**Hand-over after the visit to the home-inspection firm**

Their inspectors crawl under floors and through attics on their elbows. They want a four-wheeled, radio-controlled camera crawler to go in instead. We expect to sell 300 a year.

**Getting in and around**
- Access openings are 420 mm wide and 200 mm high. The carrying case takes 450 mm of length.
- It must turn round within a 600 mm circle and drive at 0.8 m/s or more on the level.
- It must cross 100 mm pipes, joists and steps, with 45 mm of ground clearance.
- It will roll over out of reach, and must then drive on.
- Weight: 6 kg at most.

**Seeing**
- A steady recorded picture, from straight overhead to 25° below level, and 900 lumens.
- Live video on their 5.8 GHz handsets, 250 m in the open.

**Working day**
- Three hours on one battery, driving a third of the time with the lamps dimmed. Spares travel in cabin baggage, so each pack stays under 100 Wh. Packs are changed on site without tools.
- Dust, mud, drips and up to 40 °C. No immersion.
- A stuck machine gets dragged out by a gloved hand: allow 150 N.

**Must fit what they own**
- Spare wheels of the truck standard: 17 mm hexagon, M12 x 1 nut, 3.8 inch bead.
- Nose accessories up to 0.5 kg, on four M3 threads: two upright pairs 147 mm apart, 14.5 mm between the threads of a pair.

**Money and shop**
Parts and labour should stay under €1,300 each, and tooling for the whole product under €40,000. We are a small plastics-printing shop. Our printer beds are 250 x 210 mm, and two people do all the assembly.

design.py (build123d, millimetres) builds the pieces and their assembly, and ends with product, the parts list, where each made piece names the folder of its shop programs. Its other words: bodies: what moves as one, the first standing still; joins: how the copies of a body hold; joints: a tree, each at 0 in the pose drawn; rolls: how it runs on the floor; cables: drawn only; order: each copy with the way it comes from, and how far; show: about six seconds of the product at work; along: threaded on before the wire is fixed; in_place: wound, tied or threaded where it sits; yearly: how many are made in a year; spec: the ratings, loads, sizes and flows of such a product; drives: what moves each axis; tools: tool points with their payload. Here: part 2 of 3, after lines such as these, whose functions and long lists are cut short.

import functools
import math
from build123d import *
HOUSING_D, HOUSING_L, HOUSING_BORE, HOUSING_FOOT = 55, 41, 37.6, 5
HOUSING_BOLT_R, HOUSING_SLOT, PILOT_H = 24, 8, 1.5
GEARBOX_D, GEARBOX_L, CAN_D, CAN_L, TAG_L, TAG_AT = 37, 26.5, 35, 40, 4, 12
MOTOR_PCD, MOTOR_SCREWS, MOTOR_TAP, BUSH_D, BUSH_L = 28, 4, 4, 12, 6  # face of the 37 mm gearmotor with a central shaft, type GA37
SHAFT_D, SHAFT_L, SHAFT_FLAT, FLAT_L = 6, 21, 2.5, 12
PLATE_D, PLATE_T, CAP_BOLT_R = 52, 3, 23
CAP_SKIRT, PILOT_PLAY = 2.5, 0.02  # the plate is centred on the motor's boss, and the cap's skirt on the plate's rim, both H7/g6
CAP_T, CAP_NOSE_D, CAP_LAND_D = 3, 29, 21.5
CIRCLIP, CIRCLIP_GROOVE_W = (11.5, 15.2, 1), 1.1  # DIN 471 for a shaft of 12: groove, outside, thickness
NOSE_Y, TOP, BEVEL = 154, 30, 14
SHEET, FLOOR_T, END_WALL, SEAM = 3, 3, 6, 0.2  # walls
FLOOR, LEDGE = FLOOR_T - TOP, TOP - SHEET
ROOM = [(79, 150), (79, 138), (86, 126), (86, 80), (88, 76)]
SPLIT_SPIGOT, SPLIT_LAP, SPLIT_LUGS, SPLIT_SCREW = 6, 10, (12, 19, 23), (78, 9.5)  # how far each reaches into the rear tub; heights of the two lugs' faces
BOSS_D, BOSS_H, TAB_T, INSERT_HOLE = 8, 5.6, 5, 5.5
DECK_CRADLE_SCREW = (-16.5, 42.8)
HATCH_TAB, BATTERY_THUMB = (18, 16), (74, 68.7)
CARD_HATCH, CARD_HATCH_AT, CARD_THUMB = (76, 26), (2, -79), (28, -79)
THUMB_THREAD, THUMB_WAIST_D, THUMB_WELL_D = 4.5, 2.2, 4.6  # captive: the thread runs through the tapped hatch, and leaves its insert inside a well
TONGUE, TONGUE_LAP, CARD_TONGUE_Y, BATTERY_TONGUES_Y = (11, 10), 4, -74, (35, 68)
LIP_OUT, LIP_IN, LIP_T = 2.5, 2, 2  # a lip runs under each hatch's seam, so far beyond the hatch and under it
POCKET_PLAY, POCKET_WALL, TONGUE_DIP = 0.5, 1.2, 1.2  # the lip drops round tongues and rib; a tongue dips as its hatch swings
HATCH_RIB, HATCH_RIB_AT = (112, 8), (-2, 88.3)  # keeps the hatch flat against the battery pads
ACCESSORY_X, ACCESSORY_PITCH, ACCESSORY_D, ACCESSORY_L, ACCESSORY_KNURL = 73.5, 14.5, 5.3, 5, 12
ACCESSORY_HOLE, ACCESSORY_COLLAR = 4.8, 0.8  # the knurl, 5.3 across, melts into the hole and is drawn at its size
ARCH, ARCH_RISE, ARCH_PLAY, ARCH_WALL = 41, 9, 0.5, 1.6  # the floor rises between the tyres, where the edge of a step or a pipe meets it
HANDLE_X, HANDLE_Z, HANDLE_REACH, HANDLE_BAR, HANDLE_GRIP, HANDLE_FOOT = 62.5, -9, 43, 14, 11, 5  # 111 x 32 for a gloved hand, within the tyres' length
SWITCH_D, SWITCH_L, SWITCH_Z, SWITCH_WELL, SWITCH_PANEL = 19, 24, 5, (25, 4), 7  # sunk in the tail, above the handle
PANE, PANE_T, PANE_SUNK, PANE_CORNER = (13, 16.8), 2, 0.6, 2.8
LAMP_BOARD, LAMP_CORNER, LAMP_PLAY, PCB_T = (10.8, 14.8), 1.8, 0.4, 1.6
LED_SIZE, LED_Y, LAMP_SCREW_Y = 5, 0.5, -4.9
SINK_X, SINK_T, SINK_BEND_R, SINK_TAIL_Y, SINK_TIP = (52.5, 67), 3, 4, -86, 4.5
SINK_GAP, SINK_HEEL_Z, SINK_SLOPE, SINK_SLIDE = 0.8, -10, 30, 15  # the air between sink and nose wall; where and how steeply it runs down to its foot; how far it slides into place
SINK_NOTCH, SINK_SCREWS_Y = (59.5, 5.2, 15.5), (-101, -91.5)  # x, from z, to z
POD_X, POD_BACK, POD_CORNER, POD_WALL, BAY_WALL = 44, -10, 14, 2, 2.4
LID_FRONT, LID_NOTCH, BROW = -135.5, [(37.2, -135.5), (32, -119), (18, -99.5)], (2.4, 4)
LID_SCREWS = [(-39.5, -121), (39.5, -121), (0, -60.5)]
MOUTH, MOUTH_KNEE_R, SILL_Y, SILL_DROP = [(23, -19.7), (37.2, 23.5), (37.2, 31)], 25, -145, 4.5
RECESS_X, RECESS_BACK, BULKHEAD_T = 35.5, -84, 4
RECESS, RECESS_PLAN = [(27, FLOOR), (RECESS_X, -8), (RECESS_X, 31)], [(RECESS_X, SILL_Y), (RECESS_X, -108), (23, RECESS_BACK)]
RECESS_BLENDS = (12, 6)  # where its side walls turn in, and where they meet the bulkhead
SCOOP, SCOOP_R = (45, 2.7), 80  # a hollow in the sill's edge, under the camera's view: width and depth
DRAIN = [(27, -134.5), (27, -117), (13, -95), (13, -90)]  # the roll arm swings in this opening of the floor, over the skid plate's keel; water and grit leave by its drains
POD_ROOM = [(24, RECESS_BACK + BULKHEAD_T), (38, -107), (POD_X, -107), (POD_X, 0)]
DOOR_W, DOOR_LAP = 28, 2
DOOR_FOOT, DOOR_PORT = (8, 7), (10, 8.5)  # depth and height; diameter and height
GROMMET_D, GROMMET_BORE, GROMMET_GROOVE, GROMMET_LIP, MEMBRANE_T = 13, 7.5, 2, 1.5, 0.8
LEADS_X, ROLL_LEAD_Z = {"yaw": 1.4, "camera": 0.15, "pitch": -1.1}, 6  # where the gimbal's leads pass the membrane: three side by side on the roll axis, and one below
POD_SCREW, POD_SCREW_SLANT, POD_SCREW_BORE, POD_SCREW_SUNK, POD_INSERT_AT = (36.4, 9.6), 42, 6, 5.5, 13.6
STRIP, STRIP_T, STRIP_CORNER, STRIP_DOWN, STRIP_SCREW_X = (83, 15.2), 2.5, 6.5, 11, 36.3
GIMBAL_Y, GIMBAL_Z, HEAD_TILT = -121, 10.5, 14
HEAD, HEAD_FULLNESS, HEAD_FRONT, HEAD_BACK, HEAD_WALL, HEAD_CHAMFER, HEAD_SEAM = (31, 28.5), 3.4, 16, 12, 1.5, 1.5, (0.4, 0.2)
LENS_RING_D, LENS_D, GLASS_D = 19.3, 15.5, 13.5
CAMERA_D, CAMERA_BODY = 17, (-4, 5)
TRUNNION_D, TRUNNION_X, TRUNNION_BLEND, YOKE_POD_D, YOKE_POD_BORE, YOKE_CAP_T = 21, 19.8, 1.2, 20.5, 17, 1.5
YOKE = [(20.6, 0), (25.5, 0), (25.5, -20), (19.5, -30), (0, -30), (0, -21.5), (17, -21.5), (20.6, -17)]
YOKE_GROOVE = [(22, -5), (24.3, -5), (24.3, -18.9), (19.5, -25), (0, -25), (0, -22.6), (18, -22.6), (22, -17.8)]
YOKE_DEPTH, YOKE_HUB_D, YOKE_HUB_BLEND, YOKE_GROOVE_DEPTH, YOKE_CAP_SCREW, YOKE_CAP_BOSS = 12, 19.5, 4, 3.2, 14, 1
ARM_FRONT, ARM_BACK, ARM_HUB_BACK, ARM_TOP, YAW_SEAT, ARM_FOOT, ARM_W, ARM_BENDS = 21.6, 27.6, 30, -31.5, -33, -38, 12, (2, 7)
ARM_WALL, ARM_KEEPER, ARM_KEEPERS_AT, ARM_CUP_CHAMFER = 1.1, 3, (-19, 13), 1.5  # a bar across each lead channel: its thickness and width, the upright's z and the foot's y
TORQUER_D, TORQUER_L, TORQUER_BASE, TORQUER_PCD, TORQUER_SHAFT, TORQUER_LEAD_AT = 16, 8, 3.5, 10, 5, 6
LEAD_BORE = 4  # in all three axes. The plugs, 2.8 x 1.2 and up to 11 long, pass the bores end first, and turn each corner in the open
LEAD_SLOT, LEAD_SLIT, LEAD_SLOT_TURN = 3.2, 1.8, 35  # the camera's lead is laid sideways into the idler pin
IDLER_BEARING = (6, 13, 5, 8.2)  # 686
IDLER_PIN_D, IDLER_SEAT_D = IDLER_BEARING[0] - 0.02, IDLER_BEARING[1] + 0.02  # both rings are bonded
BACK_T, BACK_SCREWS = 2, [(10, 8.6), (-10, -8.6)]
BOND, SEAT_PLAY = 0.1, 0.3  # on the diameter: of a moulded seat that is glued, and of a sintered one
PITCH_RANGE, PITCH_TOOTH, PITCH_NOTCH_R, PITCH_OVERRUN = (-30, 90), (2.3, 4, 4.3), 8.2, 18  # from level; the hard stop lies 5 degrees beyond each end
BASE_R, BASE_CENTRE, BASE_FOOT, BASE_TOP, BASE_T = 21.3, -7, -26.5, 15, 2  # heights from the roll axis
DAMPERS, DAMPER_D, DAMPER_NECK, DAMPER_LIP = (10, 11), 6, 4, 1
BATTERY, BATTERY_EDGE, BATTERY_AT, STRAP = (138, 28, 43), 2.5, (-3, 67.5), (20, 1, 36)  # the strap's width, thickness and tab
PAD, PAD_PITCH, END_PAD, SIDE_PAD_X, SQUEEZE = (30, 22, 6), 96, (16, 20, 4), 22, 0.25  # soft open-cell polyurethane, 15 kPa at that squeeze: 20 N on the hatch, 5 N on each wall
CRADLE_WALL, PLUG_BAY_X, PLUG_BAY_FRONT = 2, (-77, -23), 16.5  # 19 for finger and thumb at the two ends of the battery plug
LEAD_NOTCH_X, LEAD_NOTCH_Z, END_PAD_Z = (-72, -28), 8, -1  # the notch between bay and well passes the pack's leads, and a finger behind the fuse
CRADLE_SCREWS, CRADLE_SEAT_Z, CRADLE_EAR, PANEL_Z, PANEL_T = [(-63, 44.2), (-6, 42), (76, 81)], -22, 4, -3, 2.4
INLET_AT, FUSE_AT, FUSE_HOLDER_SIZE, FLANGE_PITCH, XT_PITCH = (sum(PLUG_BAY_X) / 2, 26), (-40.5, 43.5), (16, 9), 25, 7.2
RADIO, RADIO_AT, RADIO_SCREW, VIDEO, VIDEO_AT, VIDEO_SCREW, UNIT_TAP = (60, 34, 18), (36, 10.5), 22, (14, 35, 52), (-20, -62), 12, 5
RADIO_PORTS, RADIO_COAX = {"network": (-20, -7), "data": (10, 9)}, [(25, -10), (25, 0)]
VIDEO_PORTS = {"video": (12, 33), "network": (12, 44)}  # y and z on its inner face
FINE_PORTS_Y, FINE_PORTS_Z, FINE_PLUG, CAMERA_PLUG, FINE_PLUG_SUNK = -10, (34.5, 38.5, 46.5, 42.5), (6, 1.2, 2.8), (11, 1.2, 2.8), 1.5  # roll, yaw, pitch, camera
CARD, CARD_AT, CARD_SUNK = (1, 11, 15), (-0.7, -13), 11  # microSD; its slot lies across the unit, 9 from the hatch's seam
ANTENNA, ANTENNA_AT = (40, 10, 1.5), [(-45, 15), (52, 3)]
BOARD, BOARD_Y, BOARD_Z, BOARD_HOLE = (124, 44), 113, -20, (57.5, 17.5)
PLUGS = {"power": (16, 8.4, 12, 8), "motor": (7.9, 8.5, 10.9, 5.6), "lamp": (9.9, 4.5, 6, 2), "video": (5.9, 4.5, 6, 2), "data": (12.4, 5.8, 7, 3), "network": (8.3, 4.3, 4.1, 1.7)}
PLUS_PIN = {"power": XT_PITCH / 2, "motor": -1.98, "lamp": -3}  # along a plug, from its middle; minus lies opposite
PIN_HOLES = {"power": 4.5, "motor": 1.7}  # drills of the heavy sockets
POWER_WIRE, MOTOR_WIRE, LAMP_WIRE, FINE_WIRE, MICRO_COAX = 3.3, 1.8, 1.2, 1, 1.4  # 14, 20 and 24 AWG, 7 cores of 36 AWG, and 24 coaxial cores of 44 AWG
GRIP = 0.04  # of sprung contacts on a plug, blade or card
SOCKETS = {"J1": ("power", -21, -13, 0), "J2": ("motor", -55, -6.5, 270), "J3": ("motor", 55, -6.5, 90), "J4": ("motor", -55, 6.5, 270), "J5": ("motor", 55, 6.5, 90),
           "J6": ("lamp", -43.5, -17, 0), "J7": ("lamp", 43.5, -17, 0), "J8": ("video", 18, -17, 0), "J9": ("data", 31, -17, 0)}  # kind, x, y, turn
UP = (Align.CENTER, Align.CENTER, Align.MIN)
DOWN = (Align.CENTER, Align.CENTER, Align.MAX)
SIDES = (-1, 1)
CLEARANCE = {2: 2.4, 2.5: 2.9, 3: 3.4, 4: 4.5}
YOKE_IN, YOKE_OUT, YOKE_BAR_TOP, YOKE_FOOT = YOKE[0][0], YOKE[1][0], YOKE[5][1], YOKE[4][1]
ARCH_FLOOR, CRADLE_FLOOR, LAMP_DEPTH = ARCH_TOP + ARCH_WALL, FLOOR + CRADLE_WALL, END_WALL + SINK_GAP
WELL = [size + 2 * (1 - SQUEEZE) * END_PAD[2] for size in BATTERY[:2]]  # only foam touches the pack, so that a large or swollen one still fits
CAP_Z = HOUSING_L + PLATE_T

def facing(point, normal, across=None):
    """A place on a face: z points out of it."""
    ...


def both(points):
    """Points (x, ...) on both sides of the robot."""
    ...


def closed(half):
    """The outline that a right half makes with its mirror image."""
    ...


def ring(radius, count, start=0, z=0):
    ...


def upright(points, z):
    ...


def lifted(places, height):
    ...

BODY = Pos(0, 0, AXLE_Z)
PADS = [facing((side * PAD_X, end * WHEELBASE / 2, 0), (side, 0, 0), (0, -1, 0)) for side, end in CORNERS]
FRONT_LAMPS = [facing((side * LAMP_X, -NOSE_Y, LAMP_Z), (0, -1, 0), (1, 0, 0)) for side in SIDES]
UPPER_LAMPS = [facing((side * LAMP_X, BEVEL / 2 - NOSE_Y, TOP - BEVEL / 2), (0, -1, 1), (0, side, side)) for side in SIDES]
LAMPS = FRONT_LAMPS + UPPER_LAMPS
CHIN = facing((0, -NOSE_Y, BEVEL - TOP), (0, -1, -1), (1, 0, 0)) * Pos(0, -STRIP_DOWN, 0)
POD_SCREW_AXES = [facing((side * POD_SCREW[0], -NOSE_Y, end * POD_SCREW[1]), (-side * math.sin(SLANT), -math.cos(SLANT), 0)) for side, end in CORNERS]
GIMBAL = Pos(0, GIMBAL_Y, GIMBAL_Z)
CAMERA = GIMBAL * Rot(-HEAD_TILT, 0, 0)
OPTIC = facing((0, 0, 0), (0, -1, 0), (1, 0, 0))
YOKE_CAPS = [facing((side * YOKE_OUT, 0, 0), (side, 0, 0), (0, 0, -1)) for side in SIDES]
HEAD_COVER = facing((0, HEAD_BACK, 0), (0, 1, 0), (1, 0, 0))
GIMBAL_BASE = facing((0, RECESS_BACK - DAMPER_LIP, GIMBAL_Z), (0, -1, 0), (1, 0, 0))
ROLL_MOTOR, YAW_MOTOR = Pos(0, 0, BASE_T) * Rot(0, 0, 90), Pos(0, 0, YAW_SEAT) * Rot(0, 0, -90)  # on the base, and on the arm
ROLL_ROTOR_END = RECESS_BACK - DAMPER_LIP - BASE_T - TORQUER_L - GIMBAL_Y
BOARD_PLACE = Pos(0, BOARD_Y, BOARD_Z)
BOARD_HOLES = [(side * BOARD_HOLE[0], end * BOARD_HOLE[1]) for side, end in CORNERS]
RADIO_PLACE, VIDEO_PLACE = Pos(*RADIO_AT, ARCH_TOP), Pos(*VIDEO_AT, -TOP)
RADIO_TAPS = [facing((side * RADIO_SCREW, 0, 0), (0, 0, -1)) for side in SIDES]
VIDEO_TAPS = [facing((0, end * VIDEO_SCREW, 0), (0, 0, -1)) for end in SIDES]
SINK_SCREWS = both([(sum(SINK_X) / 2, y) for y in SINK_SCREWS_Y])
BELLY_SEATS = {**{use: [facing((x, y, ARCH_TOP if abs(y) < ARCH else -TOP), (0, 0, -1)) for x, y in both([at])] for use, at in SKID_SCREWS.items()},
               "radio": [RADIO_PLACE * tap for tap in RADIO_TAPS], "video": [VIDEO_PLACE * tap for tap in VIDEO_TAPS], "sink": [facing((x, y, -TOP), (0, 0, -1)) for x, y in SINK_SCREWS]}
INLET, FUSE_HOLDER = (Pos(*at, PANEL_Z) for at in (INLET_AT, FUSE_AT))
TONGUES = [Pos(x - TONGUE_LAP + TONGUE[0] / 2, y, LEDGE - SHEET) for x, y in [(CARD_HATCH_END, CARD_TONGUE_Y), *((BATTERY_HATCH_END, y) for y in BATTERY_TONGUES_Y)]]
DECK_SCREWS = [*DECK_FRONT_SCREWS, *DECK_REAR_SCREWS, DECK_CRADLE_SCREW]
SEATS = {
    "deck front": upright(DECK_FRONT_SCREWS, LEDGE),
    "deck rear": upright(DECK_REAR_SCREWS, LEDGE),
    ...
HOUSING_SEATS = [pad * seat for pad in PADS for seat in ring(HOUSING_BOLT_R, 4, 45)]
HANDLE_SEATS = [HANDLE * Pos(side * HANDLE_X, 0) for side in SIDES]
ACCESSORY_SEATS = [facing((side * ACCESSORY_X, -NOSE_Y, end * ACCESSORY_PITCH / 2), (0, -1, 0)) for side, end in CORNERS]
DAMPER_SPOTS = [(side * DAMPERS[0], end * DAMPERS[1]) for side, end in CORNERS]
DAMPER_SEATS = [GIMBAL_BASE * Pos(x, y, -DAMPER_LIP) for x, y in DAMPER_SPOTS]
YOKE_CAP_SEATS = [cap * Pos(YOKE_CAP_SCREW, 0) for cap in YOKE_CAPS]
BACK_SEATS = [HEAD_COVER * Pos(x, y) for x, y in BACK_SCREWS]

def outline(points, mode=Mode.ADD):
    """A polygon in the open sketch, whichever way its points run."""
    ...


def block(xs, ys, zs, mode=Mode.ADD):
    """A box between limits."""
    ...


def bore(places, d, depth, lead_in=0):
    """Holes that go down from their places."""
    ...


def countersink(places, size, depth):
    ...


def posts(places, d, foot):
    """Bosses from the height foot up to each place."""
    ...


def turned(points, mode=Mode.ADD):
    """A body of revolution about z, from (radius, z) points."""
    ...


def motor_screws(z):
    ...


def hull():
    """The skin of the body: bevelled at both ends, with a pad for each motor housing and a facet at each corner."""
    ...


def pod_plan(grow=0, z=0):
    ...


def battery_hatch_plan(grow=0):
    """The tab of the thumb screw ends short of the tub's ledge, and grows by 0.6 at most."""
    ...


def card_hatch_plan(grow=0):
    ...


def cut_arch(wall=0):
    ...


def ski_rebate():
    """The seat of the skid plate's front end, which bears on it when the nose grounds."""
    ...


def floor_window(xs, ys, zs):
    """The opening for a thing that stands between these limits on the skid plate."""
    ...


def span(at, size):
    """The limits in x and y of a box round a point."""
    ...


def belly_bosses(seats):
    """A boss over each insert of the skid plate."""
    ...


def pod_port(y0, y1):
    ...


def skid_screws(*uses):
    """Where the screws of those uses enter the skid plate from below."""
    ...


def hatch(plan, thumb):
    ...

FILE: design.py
def make_battery_hatch():
    return hatch(battery_hatch_plan(), BATTERY_THUMB)


def make_card_hatch():
    return hatch(card_hatch_plan(), CARD_THUMB)


def make_hatch_tongue():
    with BuildPart() as tongue:
        with BuildSketch():
            RectangleRounded(*TONGUE, 1.5)
        extrude(amount=SHEET)
    return tongue.part


def make_hatch_rib():
    with BuildPart() as rib:
        with BuildSketch():
            Trapezoid(*HATCH_RIB, 45, align=(Align.CENTER, Align.MIN))
        extrude(amount=SHEET)
    return rib.part


def make_handle():
    with BuildPart() as handle:
        with BuildSketch(Plane.XZ):
            RectangleRounded(2 * HANDLE_X + HANDLE_BAR, 2 * HANDLE_REACH, 14)
            RectangleRounded(2 * HANDLE_X - HANDLE_BAR, 2 * (HANDLE_REACH - HANDLE_GRIP), 7, mode=Mode.SUBTRACT)
        extrude(amount=HANDLE_BAR / 2, both=True)
        chamfer([e for face in handle.faces().filter_by(Axis.Y) for e in face.edges()], 2)
        split(bisect_by=Plane.XY)
        bore(upright(both([(HANDLE_X, 0)]), HANDLE_REACH), CLEARANCE[4], HANDLE_REACH)
        bore(upright(both([(HANDLE_X, 0)]), HANDLE_REACH), HOUSING_SLOT, HANDLE_REACH - HANDLE_FOOT)
    return handle.part


def thumb_well(seat):
    """The insert of a thumb screw, at the foot of the well in which its thread comes free."""
    bore(lifted(seat, THUMB_THREAD), THUMB_WELL_D, THUMB_THREAD)
    bore(seat, 4, INSERT_HOLE)


def pocket(xs, ys, depth, top, grow):
    """Where a lip drops so far below top, to pass what hangs from a hatch between these limits: the room (grow 0), or with the walls round it."""
    (x0, x1), (y0, y1), more = xs, ys, POCKET_PLAY + grow
    block((x0 - more, x1 + more), (y0 - more, y1 + more), (top - depth - grow, top), Mode.ADD if grow else Mode.SUBTRACT)


def tongue_pockets(tongues, top, grow=0):
    for tongue in tongues:
        pocket(*span(tongue.position, TONGUE), SHEET + TONGUE_DIP, top, grow)


def make_battery_cradle():
    """A well for the pack and a bay for its plug, under one rim on which the hatch lies. Inlet and fuse sit in the bay's panel, and are wired from below."""
    wall_x, wall_y = BATTERY_AT[0] - WELL[0] / 2, BATTERY_AT[1] - WELL[1] / 2
    (bay_from, bay_to), bay_y, bay_foot, ear_top = PLUG_BAY_X, (PLUG_BAY_FRONT, wall_y - CRADLE_WALL), ARCH_FLOOR + SEAM, CRADLE_SEAT_Z + CRADLE_EAR
    ears, (x, y), rib = lifted(SEATS["cradle"], CRADLE_EAR), CRADLE_SCREWS[-1], span(HATCH_RIB_AT, (HATCH_RIB[0], SHEET))
    with BuildPart() as cradle:
        with BuildSketch(Plane.XY.offset(FLOOR)):
            with Locations(BATTERY_AT):
                RectangleRounded(WELL[0] + 2 * CRADLE_WALL, WELL[1] + 2 * CRADLE_WALL, 3)
            with Locations((BATTERY_THUMB[0] - 1.5, BATTERY_THUMB[1])):
                SlotOverall(BOSS_D + 4, BOSS_D + 1)
        extrude(amount=LEDGE - FLOOR)
        # The bay of inlet and fuse reaches out over the arch
        with BuildSketch(Plane.XY.offset(bay_foot)):
            with Locations((bay_from - CRADLE_WALL, PLUG_BAY_FRONT - CRADLE_WALL)):
                RectangleRounded(bay_to - bay_from + 2 * CRADLE_WALL, wall_y - PLUG_BAY_FRONT + 2 * CRADLE_WALL, 1.5, align=Align.MIN)
            with Locations((DECK_CRADLE_SCREW[0] - 1, DECK_CRADLE_SCREW[1])):
                SlotOverall(BOSS_D + 2, BOSS_D)
        extrude(amount=LEDGE - bay_foot)
        # The rim, with pockets for the hatch's tongues, and a trough for its rib, which catches what drips through the seam ahead of the control board
        extrude(Pos(0, 0, LEDGE - LIP_T) * battery_hatch_plan(LIP_OUT), LIP_T)
        for grow in (POCKET_WALL, 0):
            tongue_pockets(TONGUES[1:], LEDGE, grow)
            pocket(rib[0], (rib[1][0] + SEAM, rib[1][1] + SEAM), HATCH_RIB[1] + POCKET_PLAY, LEDGE, grow)
        with Locations((*BATTERY_AT, CRADLE_FLOOR)):
            Box(*WELL, 2 * TOP, align=UP, mode=Mode.SUBTRACT)
        block(PLUG_BAY_X, bay_y, (PANEL_Z, TOP), Mode.SUBTRACT)
        block((bay_from - CRADLE_WALL, bay_to), bay_y, (bay_foot, PANEL_Z - PANEL_T), Mode.SUBTRACT)
        block(LEAD_NOTCH_X, (bay_y[1], wall_y), (LEAD_NOTCH_Z, LEDGE), Mode.SUBTRACT)
        posts(ears[:-1], BOSS_D + 2, CRADLE_SEAT_Z)
        for ear_x, ear_y in CRADLE_SCREWS[:-1]:
            block((ear_x - BOSS_D / 2 - 1, ear_x + BOSS_D / 2 + 1), (ear_y, bay_y[1]), (CRADLE_SEAT_Z, ear_top))
        block((wall_x + WELL[0], x + BOSS_D / 2 + 1), (BATTERY_THUMB[1], y + BOSS_D / 2 + 1), (CRADLE_SEAT_Z, ear_top))
        posts(SEATS["inlet"], BOSS_D, PANEL_Z - INSERT_HOLE - POCKET_WALL)
        for place, (length, width) in ((INLET, PLUGS["power"][:2]), (FUSE_HOLDER, FUSE_HOLDER_SIZE)):
            with Locations(place):
                Box(length + 2 * SEAM, width + 2 * SEAM, PANEL_T, align=DOWN, mode=Mode.SUBTRACT)
        bore(upright(CRADLE_SCREWS[:1], PANEL_Z), BOSS_D - 1, PANEL_T)
        bore(ears, CLEARANCE[3], CRADLE_EAR)
        bore(SEATS["deck cradle"] + SEATS["inlet"], 4, INSERT_HOLE)
        thumb_well(SEATS["battery thumb"])
    return cradle.part


def foam_pad(size):
    with BuildPart() as pad:
        with BuildSketch():
            RectangleRounded(*size[:2], 3)
        extrude(amount=size[2])
    return pad.part


def make_battery_pad():
    return foam_pad(PAD)


def make_end_pad():
    return foam_pad(END_PAD)


# ---- Lamps
def make_lamp_pane():
    with BuildPart() as pane:
        with BuildSketch():
            RectangleRounded(*PANE, PANE_CORNER)
        extrude(amount=PANE_T)
    return pane.part


def make_lamp_board():
    with BuildPart() as board:
        with BuildSketch():
            RectangleRounded(*LAMP_BOARD, LAMP_CORNER)
            with Locations((0, LAMP_SCREW_Y)):
                Circle(1.1, mode=Mode.SUBTRACT)
        extrude(amount=PCB_T)
    return board.part


def sink_line(inward=0):
    """The face of a lamp sink that lies on the skid plate and carries the lamp boards, or its back: (y, z) of tail, ankle, heel, knee and tip."""
    wall_y, slope = LAMP_DEPTH - NOSE_Y, math.radians(SINK_SLOPE)
    ankle_y = wall_y + (SINK_HEEL_Z + TOP) / math.tan(slope)
    tip = (UPPER_LAMPS[1] * Pos(SINK_TIP, 0, -LAMP_DEPTH - inward)).position
    return [(SINK_TAIL_Y, inward - TOP), (ankle_y + inward * math.tan(slope / 2), inward - TOP), (wall_y + inward, SINK_HEEL_Z + inward * math.tan(math.pi / 4 - slope / 2)),
            (wall_y + inward, TOP - BEVEL - (LAMP_DEPTH + inward) * math.tan(math.radians(22.5))), (tip.Y, tip.Z)]


def sink_taps(side):
    return [lamps[side > 0] * Pos(0, LAMP_SCREW_Y, -LAMP_DEPTH) for lamps in (FRONT_LAMPS, UPPER_LAMPS)]


def lamp_sink(side):
    """A bent strip of pure aluminium that carries two lamp boards, clear of the nose wall, and leads their heat down into the skid plate."""
    face, back = sink_line(), sink_line(SINK_T)
    knee_y, knee_z = face[3]
    with BuildPart() as sink:
        with BuildSketch(Plane.YZ.offset(min(side * x for x in SINK_X))):
            with BuildLine():
                FilletPolyline(*face, radius=SINK_BEND_R + SINK_T)
                FilletPolyline(*back, radius=SINK_BEND_R)
                Line(face[0], back[0])
                Line(face[-1], back[-1])
            make_face()
        extrude(amount=SINK_X[1] - SINK_X[0], dir=(1, 0, 0))
        # The notch passes the forward lamp's leads, and ends square to the sheet beyond the bend
        with BuildSketch(Plane.YZ.offset(side * SINK_NOTCH[0])):
            rise = SINK_NOTCH[2] - knee_z
            outline([(knee_y - 1, SINK_NOTCH[1]), (knee_y + 8, SINK_NOTCH[1]), (knee_y + rise + 3, SINK_NOTCH[2] - 3), (knee_y + rise - 3, SINK_NOTCH[2] + 3)])
        extrude(amount=10, dir=(-side, 0, 0), mode=Mode.SUBTRACT)
        bore(upright([(x, y) for x, y in SINK_SCREWS if side * x > 0], SINK_T - TOP), CLEARANCE[3], SINK_T)
        bore(sink_taps(side), 2, SINK_T)
    return sink.part


def make_left_lamp_sink():
    return lamp_sink(1)


def make_right_lamp_sink():
    return lamp_sink(-1)


# ---- Camera pod
@functools.cache
def mouth():
    """The opening in front of the camera, with a sill that falls forward and is hollowed in the middle."""
    with BuildPart() as opening:
        with BuildSketch(Plane.XZ.offset(-LID_FRONT)) as front:
            outline(closed(MOUTH))
            fillet(front.vertices().group_by(Axis.Y)[1], MOUTH_KNEE_R)
        extrude(amount=NOSE_Y + LID_FRONT + 1)
        sill = MOUTH[0][1] + SILL_DROP
        with BuildSketch(Plane.YZ):
            outline([(-NOSE_Y - 1, sill - SILL_DROP), (SILL_Y, sill), (LID_FRONT, sill), (LID_FRONT, TOP + 1), (-NOSE_Y - 1, TOP + 1)])
        extrude(amount=POD_X, both=True, mode=Mode.INTERSECT)
        with BuildSketch(Plane(CHIN)), Locations((0, STRIP[1] / 2 - SCOOP[1])):
            Circle(SCOOP_R, align=(Align.CENTER, Align.MIN))
            Rectangle(SCOOP[0], 4 * SCOOP[1], mode=Mode.INTERSECT)
        extrude(amount=-END_WALL - SHEET)
    return opening.part


@functools.cache
def recess():
    """The room in which the gimbal swings."""
    with BuildPart() as room:
        with BuildSketch(Plane.XZ):
            outline(closed(RECESS))
        extrude(amount=NOSE_Y)
        with BuildSketch(Plane.XY.offset(-TOP)) as plan:
            outline(closed(RECESS_PLAN))
            for (_, y), radius in zip(RECESS_PLAN[1:], RECESS_BLENDS):
                fillet([v for v in plan.vertices() if abs(v.Y - y) < 0.01], radius)
        extrude(amount=2 * TOP, mode=Mode.INTERSECT)
        split(bisect_by=Plane(CHIN).offset(-END_WALL), keep=Keep.BOTTOM)
    return room.part


def door_plan(grow, z):
    with BuildSketch(Plane.XY.offset(z)) as plan:
        with Locations((0, RECESS_BACK + BULKHEAD_T / 2)):
            Rectangle(DOOR_W + 2 * grow, BULKHEAD_T)
        with Locations((0, RECESS_BACK + BULKHEAD_T * 0.75)):
            Rectangle(DOOR_W + 2 * (DOOR_LAP + grow), BULKHEAD_T / 2 + 2 * grow)
    return plan.sketch


def pod_room_plan():
    with BuildSketch() as plan:
        outline(closed(POD_ROOM))
        add(pod_plan(-POD_WALL), mode=Mode.INTERSECT)
    return plan.sketch


@functools.cache
def pod_room():
    with BuildPart() as room:
        extrude(Pos(0, 0, FLOOR) * pod_room_plan(), 2 * TOP)
        cut_arch(ARCH_WALL)
    return room.part


def make_camera_pod():
    post_y = LID_SCREWS[2][1]
    with BuildPart() as pod:
        add(hull())
        extrude(pod_plan(0, -TOP), 2 * TOP, mode=Mode.INTERSECT)
        block((-POD_X, POD_X), (LID_FRONT - SEAM, POD_BACK), (LEDGE, TOP), Mode.SUBTRACT)
        add([mouth(), recess(), pod_room()], mode=Mode.SUBTRACT)
        with BuildSketch(Plane.XY.offset(-TOP)):
            outline(closed(DRAIN))
        extrude(amount=FLOOR_T, mode=Mode.SUBTRACT)
        extrude(door_plan(SEAM, FLOOR), 2 * TOP, mode=Mode.SUBTRACT)
        # Behind the bulkhead: the posts of lid and hatch, a rib, and a window in which the video unit stands on the skid plate
        posts(upright([LID_SCREWS[2], CARD_THUMB], LEDGE), BOSS_D + 1, FLOOR)
        block((0, POD_X), (post_y - POD_WALL / 2, post_y + POD_WALL / 2), (FLOOR, 0))
        belly_bosses(BELLY_SEATS["pod"])
        floor_window(*span(VIDEO_AT, VIDEO), (-TOP, FLOOR))
        cut_arch()
        ski_rebate()
        pod_port(POD_BACK - POD_WALL - 1, POD_BACK)
        with BuildSketch(Plane(CHIN)):
            RectangleRounded(STRIP[0] + 2 * SEAM, STRIP[1] + 2 * SEAM, STRIP_CORNER + SEAM)
        extrude(amount=-STRIP_T, mode=Mode.SUBTRACT)
        block((-MOUTH[0][0] - 0.6, MOUTH[0][0] + 0.6), (-NOSE_Y, SILL_Y - 3.8), (-18.5, -16), Mode.SUBTRACT)  # a land on the sill's edge
        bore(lifted(POD_SCREW_AXES, POD_SCREW_BORE), POD_SCREW_BORE, POD_SCREW_BORE + POD_SCREW_SUNK)
        bore(POD_SCREW_AXES, CLEARANCE[2.5], POD_INSERT_AT + 1)
        bore(SEATS["lid"], 4, INSERT_HOLE)
        bore(SEATS["skid pod"], 4, BOSS_H)
        bore(BELLY_SEATS["door"], CLEARANCE[3], FLOOR_T)
        bore(SEATS["strip"], 4, INSERT_HOLE + 1)
        thumb_well(SEATS["card thumb"])
    return pod.part


def make_pod_door():
    """It slides down into the bulkhead with the gimbal on it, and is screwed from below."""
    back, port = RECESS_BACK + BULKHEAD_T, facing((0, RECESS_BACK, DOOR_PORT[1]), (0, -1, 0))
    with BuildPart() as door:
        extrude(door_plan(0, FLOOR), LEDGE - FLOOR - SEAM)
        # Foot, inserts, and the leads' port behind the gimbal's base, with a recess for its grommet
        block((-DOOR_W / 2, DOOR_W / 2), (back - DOOR_FOOT[0], back), (FLOOR, FLOOR + DOOR_FOOT[1]))
        bore(SEATS["door"], 4, INSERT_HOLE)
        bore(DAMPER_SEATS, 3, BULKHEAD_T)
        bore([port], DOOR_PORT[0], BULKHEAD_T)
        bore([port], GROMMET_D + 2 * SEAM, BULKHEAD_T - GROMMET_GROOVE)
    return door.part


def make_nose_strip():
    sill = CHIN.inverse() * mouth()
    with BuildPart() as strip:
        with BuildSketch():
            RectangleRounded(*STRIP, STRIP_CORNER)
        extrude(amount=-STRIP_T)
        add(sill, mode=Mode.SUBTRACT)
        countersink(upright(both([(STRIP_SCREW_X, 0)]), 0), 3, STRIP_T)
    return strip.part


def card_lip():
    """It hangs from the lid under the card hatch's seam, wherever that crosses the video unit's room."""
    with BuildPart() as lip:
        extrude(card_hatch_plan(LIP_OUT), -LIP_T)
        for grow in (POCKET_WALL, 0):
            tongue_pockets(TONGUES[:1], 0, grow)
        with BuildSketch():
            add(pod_room_plan())
            offset(amount=-SEAM, kind=Kind.INTERSECTION)
            add(card_hatch_plan(-LIP_IN), mode=Mode.SUBTRACT)
            with Locations(LID_SCREWS[2]):
                Circle((BOSS_D + 1) / 2 + SEAM, mode=Mode.SUBTRACT)
        extrude(amount=-TOP, mode=Mode.INTERSECT)
    return lip.part


def make_pod_lid():
    lip = card_lip()
    with BuildPart() as lid:
        extrude(pod_plan(), SHEET)
        split(bisect_by=Plane.XZ.offset(-LID_FRONT), keep=Keep.BOTTOM)
        # A brow hangs from the notch's edge, between the walls of the recess
        with BuildSketch():
            outline(closed(LID_NOTCH))
            offset(amount=BROW[0], kind=Kind.INTERSECTION)
            with Locations((0, LID_NOTCH[1][1] - 8)):
                Rectangle(2 * (RECESS_X - SEAM), NOSE_Y, align=(Align.CENTER, Align.MIN), mode=Mode.INTERSECT)
        extrude(amount=-BROW[1])
        with BuildSketch(Plane.XY.offset(-BROW[1])):
            outline(closed(LID_NOTCH))
            add(card_hatch_plan(SEAM))
        extrude(amount=SHEET + BROW[1], mode=Mode.SUBTRACT)
        add(lip)
        countersink(upright(LID_SCREWS, SHEET), 3, SHEET)
    return lid.part


# ---- Gimbal
def torquer_screws(z, flip=False, motor=Pos()):
    return [motor * place * Rot(180 * flip, 0, 0) for place in ring(TORQUER_PCD / 2, 3, 0, z)]


ROLL_SCREWS, YAW_SCREWS = torquer_screws(-BASE_T, True, ROLL_MOTOR), torquer_screws(ARM_FOOT - YAW_SEAT, True, YAW_MOTOR)


def make_gimbal_base():
    with BuildPart() as base:
        with BuildSketch():
            with Locations((0, BASE_CENTRE)):
                Circle(BASE_R)
            with Locations((0, BASE_FOOT)):
                Rectangle(2 * BASE_R, -BASE_FOOT - 2, align=(Align.CENTER, Align.MIN), mode=Mode.INTERSECT)
            with Locations((0, BASE_TOP)):
                RectangleRounded(DOOR_W, BASE_TOP - BASE_CENTRE, 3, align=(Align.CENTER, Align.MAX))
            # The way of the leads, and the dampers' eyes
            with Locations((0, -TORQUER_LEAD_AT / 2)):
                SlotCenterToCenter(TORQUER_LEAD_AT, LEAD_BORE, rotation=90, mode=Mode.SUBTRACT)
            with Locations(*DAMPER_SPOTS):
                Circle(DAMPER_NECK / 2, mode=Mode.SUBTRACT)
        extrude(amount=BASE_T)
        countersink(ROLL_SCREWS, 2, BASE_T)
    return base.part

def make_roll_arm():
    """It hangs on the roll motor's rotor and carries the yaw motor in a cup. The leads lie in two open channels, down the front of the upright and along the underside of the foot;
    these cross at the elbow, and each motor's bore opens straight into the air."""
    hub, cup = facing((0, ARM_HUB_BACK, 0), (0, 1, 0)), Pos(0, 0, YOKE_FOOT - 0.5)
    cup_r, way, (keeper_z, keeper_y) = YOKE_HUB_D / 2, LEAD_BORE / 2, ARM_KEEPERS_AT
    with BuildPart() as arm:
        with BuildSketch(Plane.YZ) as side:
            inside, outside = (ARM_FRONT, ARM_TOP), (ARM_BACK, ARM_FOOT)
            outline([(ARM_FRONT, 0), inside, (0, ARM_TOP), (0, ARM_FOOT), outside, (ARM_BACK, 0)])
            for corner, radius in zip((inside, outside), ARM_BENDS):
                fillet(side.vertices().sort_by_distance(corner)[0], radius)
        extrude(amount=ARM_W / 2, both=True)
        with Locations(hub):
            Cylinder(cup_r, ARM_HUB_BACK - ARM_FRONT, align=DOWN)
        turned([(0, ARM_FOOT), (cup_r - ARM_CUP_CHAMFER, ARM_FOOT), (cup_r, ARM_FOOT + ARM_CUP_CHAMFER), (cup_r, cup.position.Z), (0, cup.position.Z)])
        bore([hub], TORQUER_D + SEAT_PLAY, ARM_HUB_BACK - ROLL_ROTOR_END, 0.4)
        bore([cup], TORQUER_D + SEAT_PLAY, cup.position.Z - YAW_SEAT, 0.4)
        block((-way, way), (ARM_FRONT - ARM_BENDS[0], ROLL_ROTOR_END), (YAW_SEAT, way), Mode.SUBTRACT)
        block((-way, way), (-way, ARM_BACK), (ARM_FOOT, YAW_SEAT), Mode.SUBTRACT)
        block((-way, way), (ARM_FRONT, ARM_FRONT + ARM_WALL), (keeper_z, keeper_z + ARM_KEEPER))
        block((-way, way), (keeper_y, keeper_y + ARM_KEEPER), (ARM_FOOT, ARM_FOOT + ARM_WALL))
        countersink(YAW_SCREWS, 2, YAW_SEAT - ARM_FOOT)
    return arm.part


def make_yoke():
    rotor_top, seat = YAW_SEAT + TORQUER_L, (TORQUER_D + SEAT_PLAY) / 2
    with BuildPart() as yoke:
        with BuildSketch(Plane.XZ):
            outline(YOKE)
        extrude(amount=YOKE_DEPTH / 2, both=True)
        fillet([e for e in yoke.edges().filter_by(Axis.Y) if 0 < e.center().X and e.center().Z < 0], 3)
        with Locations(YOKE_CAPS[1]):
            Cylinder(YOKE_POD_D / 2, YOKE_OUT - YOKE_IN, align=DOWN)
        bore(YOKE_CAPS[1:], YOKE_POD_BORE, YOKE_OUT - YOKE_IN, 0.4)
        bore(YOKE_CAP_SEATS[1:], 3, YOKE_OUT - YOKE_IN - 0.8)
        mirror(about=Plane.YZ)
        with Locations((YOKE_IN, 0, -PITCH_NOTCH_R - 0.5)):
            Box(*PITCH_TOOTH, align=(Align.MAX, Align.CENTER, Align.MAX))
        with BuildSketch(Plane.XY.offset(YOKE_FOOT)) as hub:
            Circle(YOKE_HUB_D / 2)
            Rectangle(1.5 * YOKE_HUB_D, YOKE_DEPTH)
            fillet([v for v in hub.vertices() if abs(v.X) < YOKE_HUB_D / 2], YOKE_HUB_BLEND)
        extrude(amount=YOKE_BAR_TOP - YOKE_FOOT)
        # The yaw motor's seat, and the groove for the leads, open behind from end to end
        turned([(0, YOKE_FOOT), (seat + 0.4, YOKE_FOOT), (seat + 0.4, YOKE_FOOT + 0.7), (seat, YOKE_FOOT + 1.2), (seat, rotor_top), (7, rotor_top), (7, YOKE_GROOVE[5][1]), (0, YOKE_GROOVE[5][1])], Mode.SUBTRACT)
        with BuildSketch(Plane.XZ.offset(YOKE_GROOVE_DEPTH - YOKE_DEPTH / 2)):
            outline(YOKE_GROOVE)
            mirror(about=Plane.YZ)
        extrude(amount=-YOKE_POD_D / 2, mode=Mode.SUBTRACT)
    return yoke.part


def yoke_cap():
    """A round cap with a tail that runs down the yoke's arm, and a spigot."""
    with BuildPart() as cap:
        with BuildSketch():
            Circle(YOKE_POD_D / 2)
            Rectangle(-YOKE[2][1] - 1, YOKE_DEPTH, align=(Align.MIN, Align.CENTER))
        extrude(amount=YOKE_CAP_T)
        chamfer(cap.faces().sort_by(Axis.Z)[-1].edges(), 0.6)
        Cylinder((YOKE_POD_BORE - SEAT_PLAY) / 2, YOKE_CAP_BOSS, align=DOWN)
        countersink([Pos(YOKE_CAP_SCREW, 0, YOKE_CAP_T)], 2, YOKE_CAP_T)
    return cap.part


def make_motor_cap():
    with BuildPart() as cap:
        add(yoke_cap())
        countersink(torquer_screws(YOKE_CAP_T), 2, YOKE_CAP_T + YOKE_CAP_BOSS)
    return cap.part


def make_idler_cap():
    shoulder, pin, way = TRUNNION_X - YOKE_OUT, IDLER_PIN_D / 2, LEAD_BORE / 2
    tip = shoulder - IDLER_BEARING[2]
    with BuildPart() as cap:
        add(yoke_cap())
        # A hollow pin carries the bearing. It is slit from end to end: the camera's plug passes only the bearing, and its lead is then laid into the pin from the side
        turned([(0, 0), (5.5, 0), (5.5, -YOKE_CAP_BOSS), (IDLER_BEARING[3] / 2, shoulder), (pin, shoulder), (pin, tip + 0.3), (pin - 0.3, tip), (way, tip), (way, -YOKE_CAP_BOSS), (0, -YOKE_CAP_BOSS)])
        with Locations(Rot(0, 0, LEAD_SLOT_TURN) * Pos(0, 0, -YOKE_CAP_BOSS)):
            for width, end in ((LEAD_SLOT, shoulder + 0.9), (LEAD_SLIT, tip)):
                Box(7, width, -end - YOKE_CAP_BOSS, align=(Align.MIN, Align.CENTER, Align.MAX), mode=Mode.SUBTRACT)
    return cap.part


def head_outline(inset=0):
    """The head seen from the front: a square with bulging sides and round corners."""
    full = lambda v: math.copysign(abs(v) ** (2 / HEAD_FULLNESS), v)
    angles = [math.radians(90 * quarter + a) for quarter in range(4) for a in (0, 8, 25, 45, 65, 82)]
    with BuildLine() as line:
        Spline(*(((HEAD[0] / 2 - inset) * full(round(math.cos(a), 9)), (HEAD[1] / 2 - inset) * full(round(math.sin(a), 9))) for a in angles), periodic=True)
    return Face(line.wire())


def head_block(z_from, z_to, chamfer_size):
    """A length of the head along z, bevelled at z_to."""
    shoulder = z_to - math.copysign(chamfer_size, z_to - z_from)
    with BuildPart() as part:
        loft([Pos(0, 0, z_from) * head_outline(), Pos(0, 0, shoulder) * head_outline(), Pos(0, 0, z_to) * head_outline(chamfer_size)], ruled=True)
    return part.part


def make_camera_head():
    left, right = (facing((side * TRUNNION_X, 0, 0), (side, 0, 0)) for side in SIDES)
    rotor_end = YOKE_OUT - YOKE_CAP_BOSS - TORQUER_L
    front, seat = OPTIC * Pos(0, 0, HEAD_FRONT), LENS_D + SEAT_PLAY
    with BuildPart() as head:
        add(OPTIC * head_block(-HEAD_BACK, HEAD_FRONT, HEAD_CHAMFER))
        Cylinder(TRUNNION_D / 2, 2 * TRUNNION_X, rotation=(0, 90, 0))
        fillet(head.edges(Select.NEW), TRUNNION_BLEND)
        with BuildSketch(Plane(HEAD_COVER)):
            Rectangle(HEAD_SEAM[0], 2 * HEAD[1])
            add(head_outline(HEAD_SEAM[1]), mode=Mode.SUBTRACT)
        extrude(amount=-HEAD_BACK - HEAD_FRONT, mode=Mode.SUBTRACT)
        with BuildSketch(Plane(HEAD_COVER)):
            add(head_outline(HEAD_WALL))
            with Locations(*BACK_SCREWS):
                Circle(2.9, mode=Mode.SUBTRACT)
        extrude(amount=2.5 - HEAD_BACK - HEAD_FRONT, mode=Mode.SUBTRACT)
        # The camera's barrel is bonded in a sleeve, which closes the front
        with Locations(front):
            Cylinder(LENS_RING_D / 2, HEAD_FRONT - CAMERA_BODY[1], align=DOWN)
            Cone(seat / 2, LENS_RING_D / 2, 1, align=DOWN, mode=Mode.SUBTRACT)
        bore([OPTIC * Pos(0, 0, CAMERA_BODY[1]) * Rot(180, 0, 0)], seat, HEAD_FRONT, 0.3)
        bore([left], TORQUER_D + SEAT_PLAY, TRUNNION_X - rotor_end, 0.4)
        bore([right], IDLER_SEAT_D, IDLER_BEARING[2], 0.4)
        bore([right], IDLER_BEARING[1] - 2, 7)
        bore(BACK_SEATS, 3, 4.5)
        # The yoke's tooth runs in a notch of the idler trunnion
        first, sweep_angle = PITCH_RANGE[0] - PITCH_OVERRUN, PITCH_RANGE[1] - PITCH_RANGE[0] + 2 * PITCH_OVERRUN
        with BuildSketch(Plane.YZ.offset(TRUNNION_X)):
            outline([(0, 0), *(tuple(Vector(0, -TRUNNION_D).rotate(Axis.Z, first + sweep_angle * k / 3))[:2] for k in range(4))])
            Circle(PITCH_NOTCH_R, mode=Mode.SUBTRACT)
        extrude(amount=YOKE_IN - TRUNNION_X - PITCH_TOOTH[0] - 0.5, mode=Mode.SUBTRACT)
    return head.part


def make_head_cover():
    with BuildPart() as cover:
        add(head_block(0, BACK_T, 1))
        with Locations(*both([(HEAD[0] / 2 - HEAD_WALL - 0.85, 0)])):  # lips that find the head's walls
            Box(1.2, 6, 1.5, align=DOWN)
        countersink(upright(BACK_SCREWS, BACK_T), 2, BACK_T)
    return cover.part


def make_control_board():
    with BuildPart() as board:
        with BuildSketch():
            RectangleRounded(*BOARD, 3)
            with Locations(*BOARD_HOLES):
                Circle(1.6, mode=Mode.SUBTRACT)
            for kind, x, y, turn in SOCKETS.values():
                if kind in PIN_HOLES:
                    with Locations(Location((x, y), turn)), GridLocations(2 * abs(PLUS_PIN[kind]), 0, 2, 1):
                        Circle(PIN_HOLES[kind] / 2, mode=Mode.SUBTRACT)
        extrude(amount=PCB_T)
    return board.part


# ---- Bought units
def make_gearmotor():
    """Its face at z = 0: gearbox sleeve, motor can and two solder tags."""
    back, boss = -GEARBOX_L - CAN_L, (BUSH_D - PILOT_PLAY) / 2
    with BuildPart() as motor:
        turned([(SHAFT_D / 2 + 0.02, BUSH_L), (boss - 0.4, BUSH_L), (boss, BUSH_L - 0.4), (boss, 0), (GEARBOX_D / 2 - 0.5, 0), (GEARBOX_D / 2, -0.5), (GEARBOX_D / 2, -GEARBOX_L), (CAN_D / 2, -GEARBOX_L),
                (CAN_D / 2, back + 1), (CAN_D / 2 - 1, back), (6.5, back), (6, back - 3.5), (0, back - 3.5), (0, -10), (SHAFT_D / 2 + 0.02, -10)])
        with Locations(*upright(both([(TAG_AT, 0)]), back)):
            Box(0.6, 3.5, TAG_L, align=DOWN)
        bore(motor_screws(0), 3, MOTOR_TAP)
    return motor.part


def make_gearmotor_shaft():
    with BuildPart() as shaft:
        turned([(0, -9.9), (SHAFT_D / 2, -9.9), (SHAFT_D / 2, SHAFT_L - 0.4), (SHAFT_D / 2 - 0.4, SHAFT_L), (0, SHAFT_L)])
        block((-SHAFT_D, SHAFT_D), (SHAFT_FLAT, SHAFT_D), (SHAFT_L - FLAT_L, SHAFT_L), Mode.SUBTRACT)
    return shaft.part


def make_ring(bore_d, outside_d, width):
    with BuildPart() as part:
        Cylinder(outside_d / 2, width, align=UP)
        Cylinder(bore_d / 2, width, align=UP, mode=Mode.SUBTRACT)
    return part.part


def make_bearing(size):
    """Inner and outer ring."""
    bore_d, outside_d, width, between = size
    return make_ring(bore_d, between, width), make_ring(between + 0.1, outside_d, width)


def make_circlip():
    with BuildPart() as clip:
        add(make_ring(*CIRCLIP))
        block((0, CIRCLIP[1]), (-1, 1), (0, CIRCLIP[2]), Mode.SUBTRACT)
    return clip.part


def make_nut(thread, across, height, flange=0):
    with BuildPart() as nut:
        with BuildSketch():
            RegularPolygon(across / 2, 6, major_radius=False)
        extrude(amount=height)
        if flange:
            Cylinder(flange / 2, 1.5, align=UP)
        bore([Pos(0, 0, height)], thread, height)
    return nut.part


def make_torquer_stator():
    """Base with angle sensor, nine wound teeth, and the tube that holds its two bearings."""
    with BuildPart() as stator:
        Cylinder(TORQUER_D / 2, TORQUER_BASE, align=UP)
        Cylinder(3.4, TORQUER_L - 1, align=UP)
        with Locations((0, 0, TORQUER_BASE + 0.3)), PolarLocations(4.7, 9):
            Box(3.2, 2, 3, align=UP)
        bore([Pos(0, 0, TORQUER_L)], TORQUER_SHAFT + 0.04, TORQUER_L)
        bore(torquer_screws(0, True), 2, TORQUER_BASE)
    return stator.part


def make_torquer_rotor():
    """Bell with its ring magnet, on a hollow shaft."""
    with BuildPart() as rotor:
        turned([(LEAD_BORE / 2, 0.3), (TORQUER_SHAFT / 2, 0.3), (TORQUER_SHAFT / 2, TORQUER_L - 0.9), (6.6, TORQUER_L - 0.9), (6.6, TORQUER_BASE + 0.2), (TORQUER_D / 2, TORQUER_BASE + 0.2), (TORQUER_D / 2, TORQUER_L), (LEAD_BORE / 2, TORQUER_L)])
    return rotor.part


def make_camera_module():
    front, (back, shoulder), glass = HEAD_FRONT - 1, CAMERA_BODY, GLASS_D / 2
    with BuildPart() as camera:
        turned([(0, back), (CAMERA_D / 2, back), (CAMERA_D / 2, shoulder), (LENS_D / 2, shoulder), (LENS_D / 2, front), (glass + 0.4, front), (glass, front - 0.6), (glass, front - 2),
                (4.2, front - 2), (3.8, front - 3), (2.8, front - 3), (2, front - 4.5), (0, front - 4.5)])
    return camera.part


def make_lens_glass():
    seat = HEAD_FRONT - 3
    with BuildPart() as glass:
        with BuildSketch(Plane.XZ):
            with BuildLine():
                Polyline((0, seat + 2), (0, seat), (GLASS_D / 2, seat), (GLASS_D / 2, seat + 0.8))
                RadiusArc((GLASS_D / 2, seat + 0.8), (0, seat + 2), -20)
            make_face()
        revolve(axis=Axis.Z)
    return glass.part


def make_damper():
    top = BASE_T + 2 * DAMPER_LIP
    with BuildPart() as damper:
        turned([(1.1, 0), (DAMPER_D / 2, 0), (DAMPER_D / 2, DAMPER_LIP), (DAMPER_NECK / 2, DAMPER_LIP), (DAMPER_NECK / 2, top - DAMPER_LIP), (DAMPER_D / 2, top - DAMPER_LIP), (DAMPER_D / 2, top), (1.1, top)])
    return damper.part


def make_grommet():
    """Its groove takes the door at z = 0 and below; the membrane at its back is pierced for the gimbal's leads, and stretches over their plugs."""
    flange_r, neck, way, front = GROMMET_D / 2, DOOR_PORT[0] / 2, GROMMET_BORE / 2, -GROMMET_GROOVE - GROMMET_LIP
    with BuildPart() as grommet:
        turned([(0, GROMMET_LIP), (flange_r - 1, GROMMET_LIP), (flange_r, 0.5), (flange_r, 0), (neck, 0), (neck, -GROMMET_GROOVE), (flange_r, -GROMMET_GROOVE), (flange_r, front + 1), (flange_r - 1, front),
                (way, front), (way, GROMMET_LIP - MEMBRANE_T), (0, GROMMET_LIP - MEMBRANE_T)])
        with BuildSketch():
            with Locations((-LEADS_X["camera"], GIMBAL_Z - DOOR_PORT[1])):
                SlotCenterToCenter(LEADS_X["yaw"] - LEADS_X["pitch"], MICRO_COAX)
            with Locations((0, ROLL_LEAD_Z - DOOR_PORT[1])):
                Circle(FINE_WIRE / 2)
        extrude(amount=GROMMET_LIP, mode=Mode.SUBTRACT)
    return grommet.part


def make_led():
    with BuildPart() as led:
        Box(LED_SIZE, LED_SIZE, 0.8, align=UP)
    return led.part


def make_thumb_screw():
    waist_to = -SHEET - THUMB_THREAD
    tip = waist_to - THUMB_THREAD
    with BuildPart() as screw:
        with BuildSketch(Plane.XZ):
            with BuildLine():
                Polyline((6.6, 4.8), (7, 5), (7, 7.6), (6.6, 8), (0, 8), (0, tip), (1.2, tip), (1.5, tip + 0.3), (1.5, waist_to), (THUMB_WAIST_D / 2, waist_to), (THUMB_WAIST_D / 2, 0), (4, 0), (4, 1.2))
                RadiusArc((4, 1.2), (6.6, 4.8), 4)
            make_face()
        revolve(axis=Axis.Z)
        with Locations((0, 0, 4)), PolarLocations(7.1, 36):
            Box(0.6, 0.6, 4, rotation=(0, 0, 45), align=UP, mode=Mode.SUBTRACT)
        block((-0.6, 0.6), (-8, 8), (6.6, 8), Mode.SUBTRACT)
    return screw.part


def make_screw(d, length, head):
    """An ISO 7380 button, ISO 7045 pan or ISO 10642 countersunk head."""
    shape, key = {"button": ([(d / 2, 0), (0.945 * d, 0), (0.945 * d, 0.1 * d), (0.72 * d, 0.38 * d), (0.42 * d, 0.55 * d)], 0.65 * d),
                  "pan": ([(d / 2, 0), (d, 0), (d, 0.36 * d), (0.6 * d, 0.8 * d)], 0.65 * d),
                  "sunk": ([(d / 2, -0.62 * d), (1.12 * d, 0)], 0.65 * d)}[head]
    with BuildPart() as screw:
        turned([(0, -length), (0.4 * d, -length), (d / 2, 0.1 * d - length), *shape, (0, shape[-1][1])])
        with BuildSketch(Plane.XY.offset(shape[-1][1])):
            RegularPolygon(key / 2, 6, major_radius=False)
        extrude(amount=-0.4 * d, mode=Mode.SUBTRACT)
    return screw.part


def make_insert(d, length):
    with BuildPart() as insert:
        Cylinder((d + 1) / 2, length, align=DOWN)
        Cylinder(d / 2, length, align=DOWN, mode=Mode.SUBTRACT)
    return insert.part


def make_accessory_insert():
    with BuildPart() as insert:
        Cylinder(ACCESSORY_HOLE / 2, ACCESSORY_L, align=DOWN)
        Cylinder(ACCESSORY_D / 2, ACCESSORY_COLLAR, align=DOWN)
        with PolarLocations(ACCESSORY_D / 2 + 0.1, ACCESSORY_KNURL):
            Box(0.45, 0.45, ACCESSORY_COLLAR, rotation=(0, 0, 45), align=DOWN, mode=Mode.SUBTRACT)
        bore([Pos()], 3, ACCESSORY_L)
    return insert.part


def socket_body(kind, place):
    """A shroud with a key slot, added to the open part."""
    length, width, height, _ = PLUGS[kind]
    with Locations(place):
        Box(length, width, height, align=UP)
    with Locations(place * Pos(0, 0, 2)):
        Box(length - 1.6, width - 1.6, height - 2, align=UP, mode=Mode.SUBTRACT)
    with Locations(place * Pos(0, width / 2 - 0.4, 2)):
        Box(1.6, 0.8, height - 2, align=UP, mode=Mode.SUBTRACT)


def make_socket(kind):
    with BuildPart() as socket:
        socket_body(kind, Pos())
    return socket.part


def make_plug(kind):
    length, width, height, proud = PLUGS[kind]
    with BuildPart() as plug:
        with Locations((0, 0, 2)):
            Box(length - 1.6 + GRIP, width - 1.6 + GRIP, height - 2, align=UP)
        block((-0.7, 0.7), (0, width / 2), (2.5, height))
        block((-length / 2, length / 2), (-width / 2, width / 2), (height, height + proud))
    return plug.part


def flange(length, width, pitch):
    """Two ears for M3 screws, added to the open part."""
    with BuildSketch() as ears:
        RectangleRounded(length, width, 3)
        with Locations(*both([(pitch / 2, 0)])):
            Circle(1.6, mode=Mode.SUBTRACT)
    extrude(ears.sketch, 2)


def make_battery_inlet():
    with BuildPart() as inlet:
        flange(FLANGE_PITCH + 7, PLUGS["power"][1], FLANGE_PITCH)
        socket_body("power", Pos(0, 0, -3))
    return inlet.part


def make_fuse_holder():
    with BuildPart() as holder:
        flange(FLANGE_PITCH + 7, FUSE_HOLDER_SIZE[1], FLANGE_PITCH)
        block(*span((0, 0), FUSE_HOLDER_SIZE), (-3, 10))
        with Locations(*upright(both([(4, 0)]), 10)):
            Box(2.8, 0.8, 8, align=DOWN, mode=Mode.SUBTRACT)
    return holder.part


def make_fuse():  # ISO 8820-3 mini blade
    with BuildPart() as fuse:
        Box(11, 3.8, 8.8, align=UP)
        with Locations(*both([(4, 0)])):
            Box(2.8, 0.8 + GRIP, 7.5, align=DOWN)
    return fuse.part


def make_battery():
    with BuildPart() as battery:
        Box(*BATTERY, align=UP)
        fillet(battery.edges(), BATTERY_EDGE)
    return battery.part


def make_battery_strap():
    """A band round the pack, whose free end lies folded on top as a tab to lift it by."""
    width, thickness, tab = STRAP
    with BuildPart() as strap:
        with BuildSketch(Plane.YZ), Locations((0, BATTERY[2] / 2)):
            RectangleRounded(BATTERY[1] + 2 * thickness, BATTERY[2] + 2 * thickness, BATTERY_EDGE + thickness)
            RectangleRounded(*BATTERY[1:], BATTERY_EDGE, mode=Mode.SUBTRACT)
        extrude(amount=width / 2, both=True)
        with BuildSketch(Plane.XY.offset(BATTERY[2] + thickness)), Locations((-width / 2, 0)):
            RectangleRounded(tab, width, 3, align=(Align.MIN, Align.CENTER))
        extrude(amount=thickness)
    return strap.part


def make_switch():
    with BuildPart() as switch:
        turned([(0, 4 - SWITCH_L), (8, 4 - SWITCH_L), (8, -12), (SWITCH_D / 2, -12), (SWITCH_D / 2, 0), (11, 0), (11, 1), (9.5, 2), (7.5, 2), (7.5, 1.2), (7, 1.2), (7, 2.4), (0, 2.4)])
        with Locations(*upright(both([(4, 0)]), 4 - SWITCH_L)):
            Box(0.8, 6.3, 4, align=DOWN)
    return switch.part


RADIO_SOCKETS = {kind: Pos(x, y, RADIO[2]) for kind, (x, y) in RADIO_PORTS.items()}
VIDEO_SOCKETS = {kind: facing((VIDEO[0] / 2 + 1 - PLUGS[kind][2], y, z), (1, 0, 0), (0, 0, 1)) for kind, (y, z) in VIDEO_PORTS.items()}
FINE_SOCKETS = [facing((VIDEO[0] / 2 - FINE_PLUG_SUNK, FINE_PORTS_Y, z), (1, 0, 0), (0, 1, 0)) for z in FINE_PORTS_Z]
CARD_SLOT = Pos(*CARD_AT, VIDEO[2] - CARD_SUNK) * Rot(0, 0, 90)


def make_radio():
    with BuildPart() as radio:
        Box(*RADIO, align=UP)
        with Locations((-3, 0, RADIO[2])), GridLocations(0, 3, 1, 3):
            Box(RADIO[0] - 16, 1.2, 5, align=UP)
        posts(upright(RADIO_COAX, RADIO[2] + 5), 4, RADIO[2])
        bore(RADIO_TAPS, 3, UNIT_TAP)
    return radio.part


def make_video_unit():
    with BuildPart() as unit:
        Box(*VIDEO, align=UP)
        for kind, place in VIDEO_SOCKETS.items():
            with Locations(place):
                Box(*PLUGS[kind][:3], align=UP, mode=Mode.SUBTRACT)
        for place, (length, thickness, depth) in zip(FINE_SOCKETS, [FINE_PLUG] * 3 + [CAMERA_PLUG]):
            with Locations(place):
                Box(length, thickness - GRIP, depth, align=UP, mode=Mode.SUBTRACT)
        with Locations(CARD_SLOT):
            Box(CARD[0] - GRIP, *CARD[1:], align=UP, mode=Mode.SUBTRACT)
        bore(VIDEO_TAPS, 3, UNIT_TAP)
    return unit.part


def make_flat(size):
    with BuildPart() as part:
        Box(*size, align=UP)
    return part.part


# ---- Fasteners, by kind and by use. Copies are numbered in this order.
def held(use, thickness):
    return lifted(SEATS[use], thickness)


DRIVES = range(1, len(PADS) + 1)
FASTENERS = {
    "Insert M3": SEATS,
    "Insert M4": {"housing front": HOUSING_SEATS[:8], "housing rear": HOUSING_SEATS[8:], "handle": HANDLE_SEATS},
    "Insert M2.5": {"pod": lifted(POD_SCREW_AXES, -POD_INSERT_AT)},
    "Insert M2": {"damper": DAMPER_SEATS, "yoke": [GIMBAL * seat for seat in YOKE_CAP_SEATS], "head": [CAMERA * seat for seat in BACK_SEATS]},
    "Accessory insert": {"nose": ACCESSORY_SEATS},
    "Countersunk screw M3x8": {"deck": upright(DECK_SCREWS, TOP), "lid": held("lid", SHEET), "strip": held("strip", STRIP_T), "sink": skid_screws("sink")},
    "Nut M3": {"sink": upright(SINK_SCREWS, SINK_T - TOP)},
    "Countersunk screw M3x6": {"skid": skid_screws("nose", "front arch", "rear arch"), "pod": skid_screws("cheek"), "radio": skid_screws("radio"),
                               **{f"motor {k}": [pad * at for at in motor_screws(CAP_Z)] for k, pad in zip(DRIVES, PADS)}},
    "Button screw M3x6": {"board": held("board", PCB_T), "inlet": held("inlet", 2), "skid": skid_screws("front", "rear"), "pod": skid_screws("pod"), "video": skid_screws("video")},
    "Button screw M3x8": {"split": held("split", SPLIT_LUGS[2] - SPLIT_LUGS[1]), "cradle": held("cradle", CRADLE_EAR)},
    "Button screw M3x10": {"door": skid_screws("door"), **{f"cap {k}": held(f"cap {k}", PLATE_T + CAP_T) for k in DRIVES}},
    "Button screw M4x12": {"housing": lifted(HOUSING_SEATS, HOUSING_FOOT), "handle": lifted(HANDLE_SEATS, HANDLE_FOOT)},
    "Button screw M2.5x12": {"pod": lifted(POD_SCREW_AXES, -POD_SCREW_SUNK)},
    "Countersunk screw M2x5": {"roll": [GIMBAL_BASE * at for at in ROLL_SCREWS], "pitch": [GIMBAL * YOKE_CAPS[0] * at for at in torquer_screws(YOKE_CAP_T)],
                               "yoke": [GIMBAL * at for at in lifted(YOKE_CAP_SEATS, YOKE_CAP_T)], "head": [CAMERA * at for at in lifted(BACK_SEATS, BACK_T)]},
    "Countersunk screw M2x8": {"yaw": [GIMBAL * at for at in YAW_SCREWS]},
    "Pan screw M2x5": {"lamp": [lamp * Pos(0, LAMP_SCREW_Y, PCB_T - LAMP_DEPTH) for lamp in LAMPS]},
    "Pan screw M2x8": {"damper": lifted(DAMPER_SEATS, BASE_T + 2 * DAMPER_LIP)},
}
INSERT_HOSTS = {
    "Front tub-1": {"Insert M3": ["deck front", "split", "skid front"], "Insert M4": ["housing front"], "Insert M2.5": ["pod"], "Accessory insert": ["nose"]},
    "Rear tub-1": {"Insert M3": ["deck rear", "skid rear", "board", "cradle"], "Insert M4": ["housing rear", "handle"]},
    "Battery cradle-1": {"Insert M3": ["deck cradle", "battery thumb", "inlet"]},
    "Camera pod-1": {"Insert M3": ["lid", "card thumb", "strip", "skid pod"]},
    "Pod door-1": {"Insert M3": ["door"], "Insert M2": ["damper"]},
    "Yoke-1": {"Insert M2": ["yoke"]},
    "Camera head-1": {"Insert M2": ["head"]},
    **{f"Motor housing-{k}": {"Insert M3": [f"cap {k}"]} for k in DRIVES},
}
BOARD_SOCKETS = {kind: [BOARD_PLACE * Pos(x, y, PCB_T) * Rot(0, 0, turn) for k, x, y, turn in SOCKETS.values() if k == kind] for kind in PLUGS}
PLUG_PLACES = {**BOARD_SOCKETS, "power": [*BOARD_SOCKETS["power"], INLET * Pos(0, 0, -3)], "video": [*BOARD_SOCKETS["video"], VIDEO_PLACE * VIDEO_SOCKETS["video"]],
               "data": [*BOARD_SOCKETS["data"], RADIO_PLACE * RADIO_SOCKETS["data"]], "network": [RADIO_PLACE * RADIO_SOCKETS["network"], VIDEO_PLACE * VIDEO_SOCKETS["network"]]}
FINE_PLUGS = [VIDEO_PLACE * socket for socket in FINE_SOCKETS]
ANTENNAS = [facing((ROOM[-1][0], y, z), (-1, 0, 0), along) for (y, z), along in zip(ANTENNA_AT, ((0, 1, 0), (0, 0, 1)))]


def spread(places, piece):
    return [BODY * place * piece for place in places]
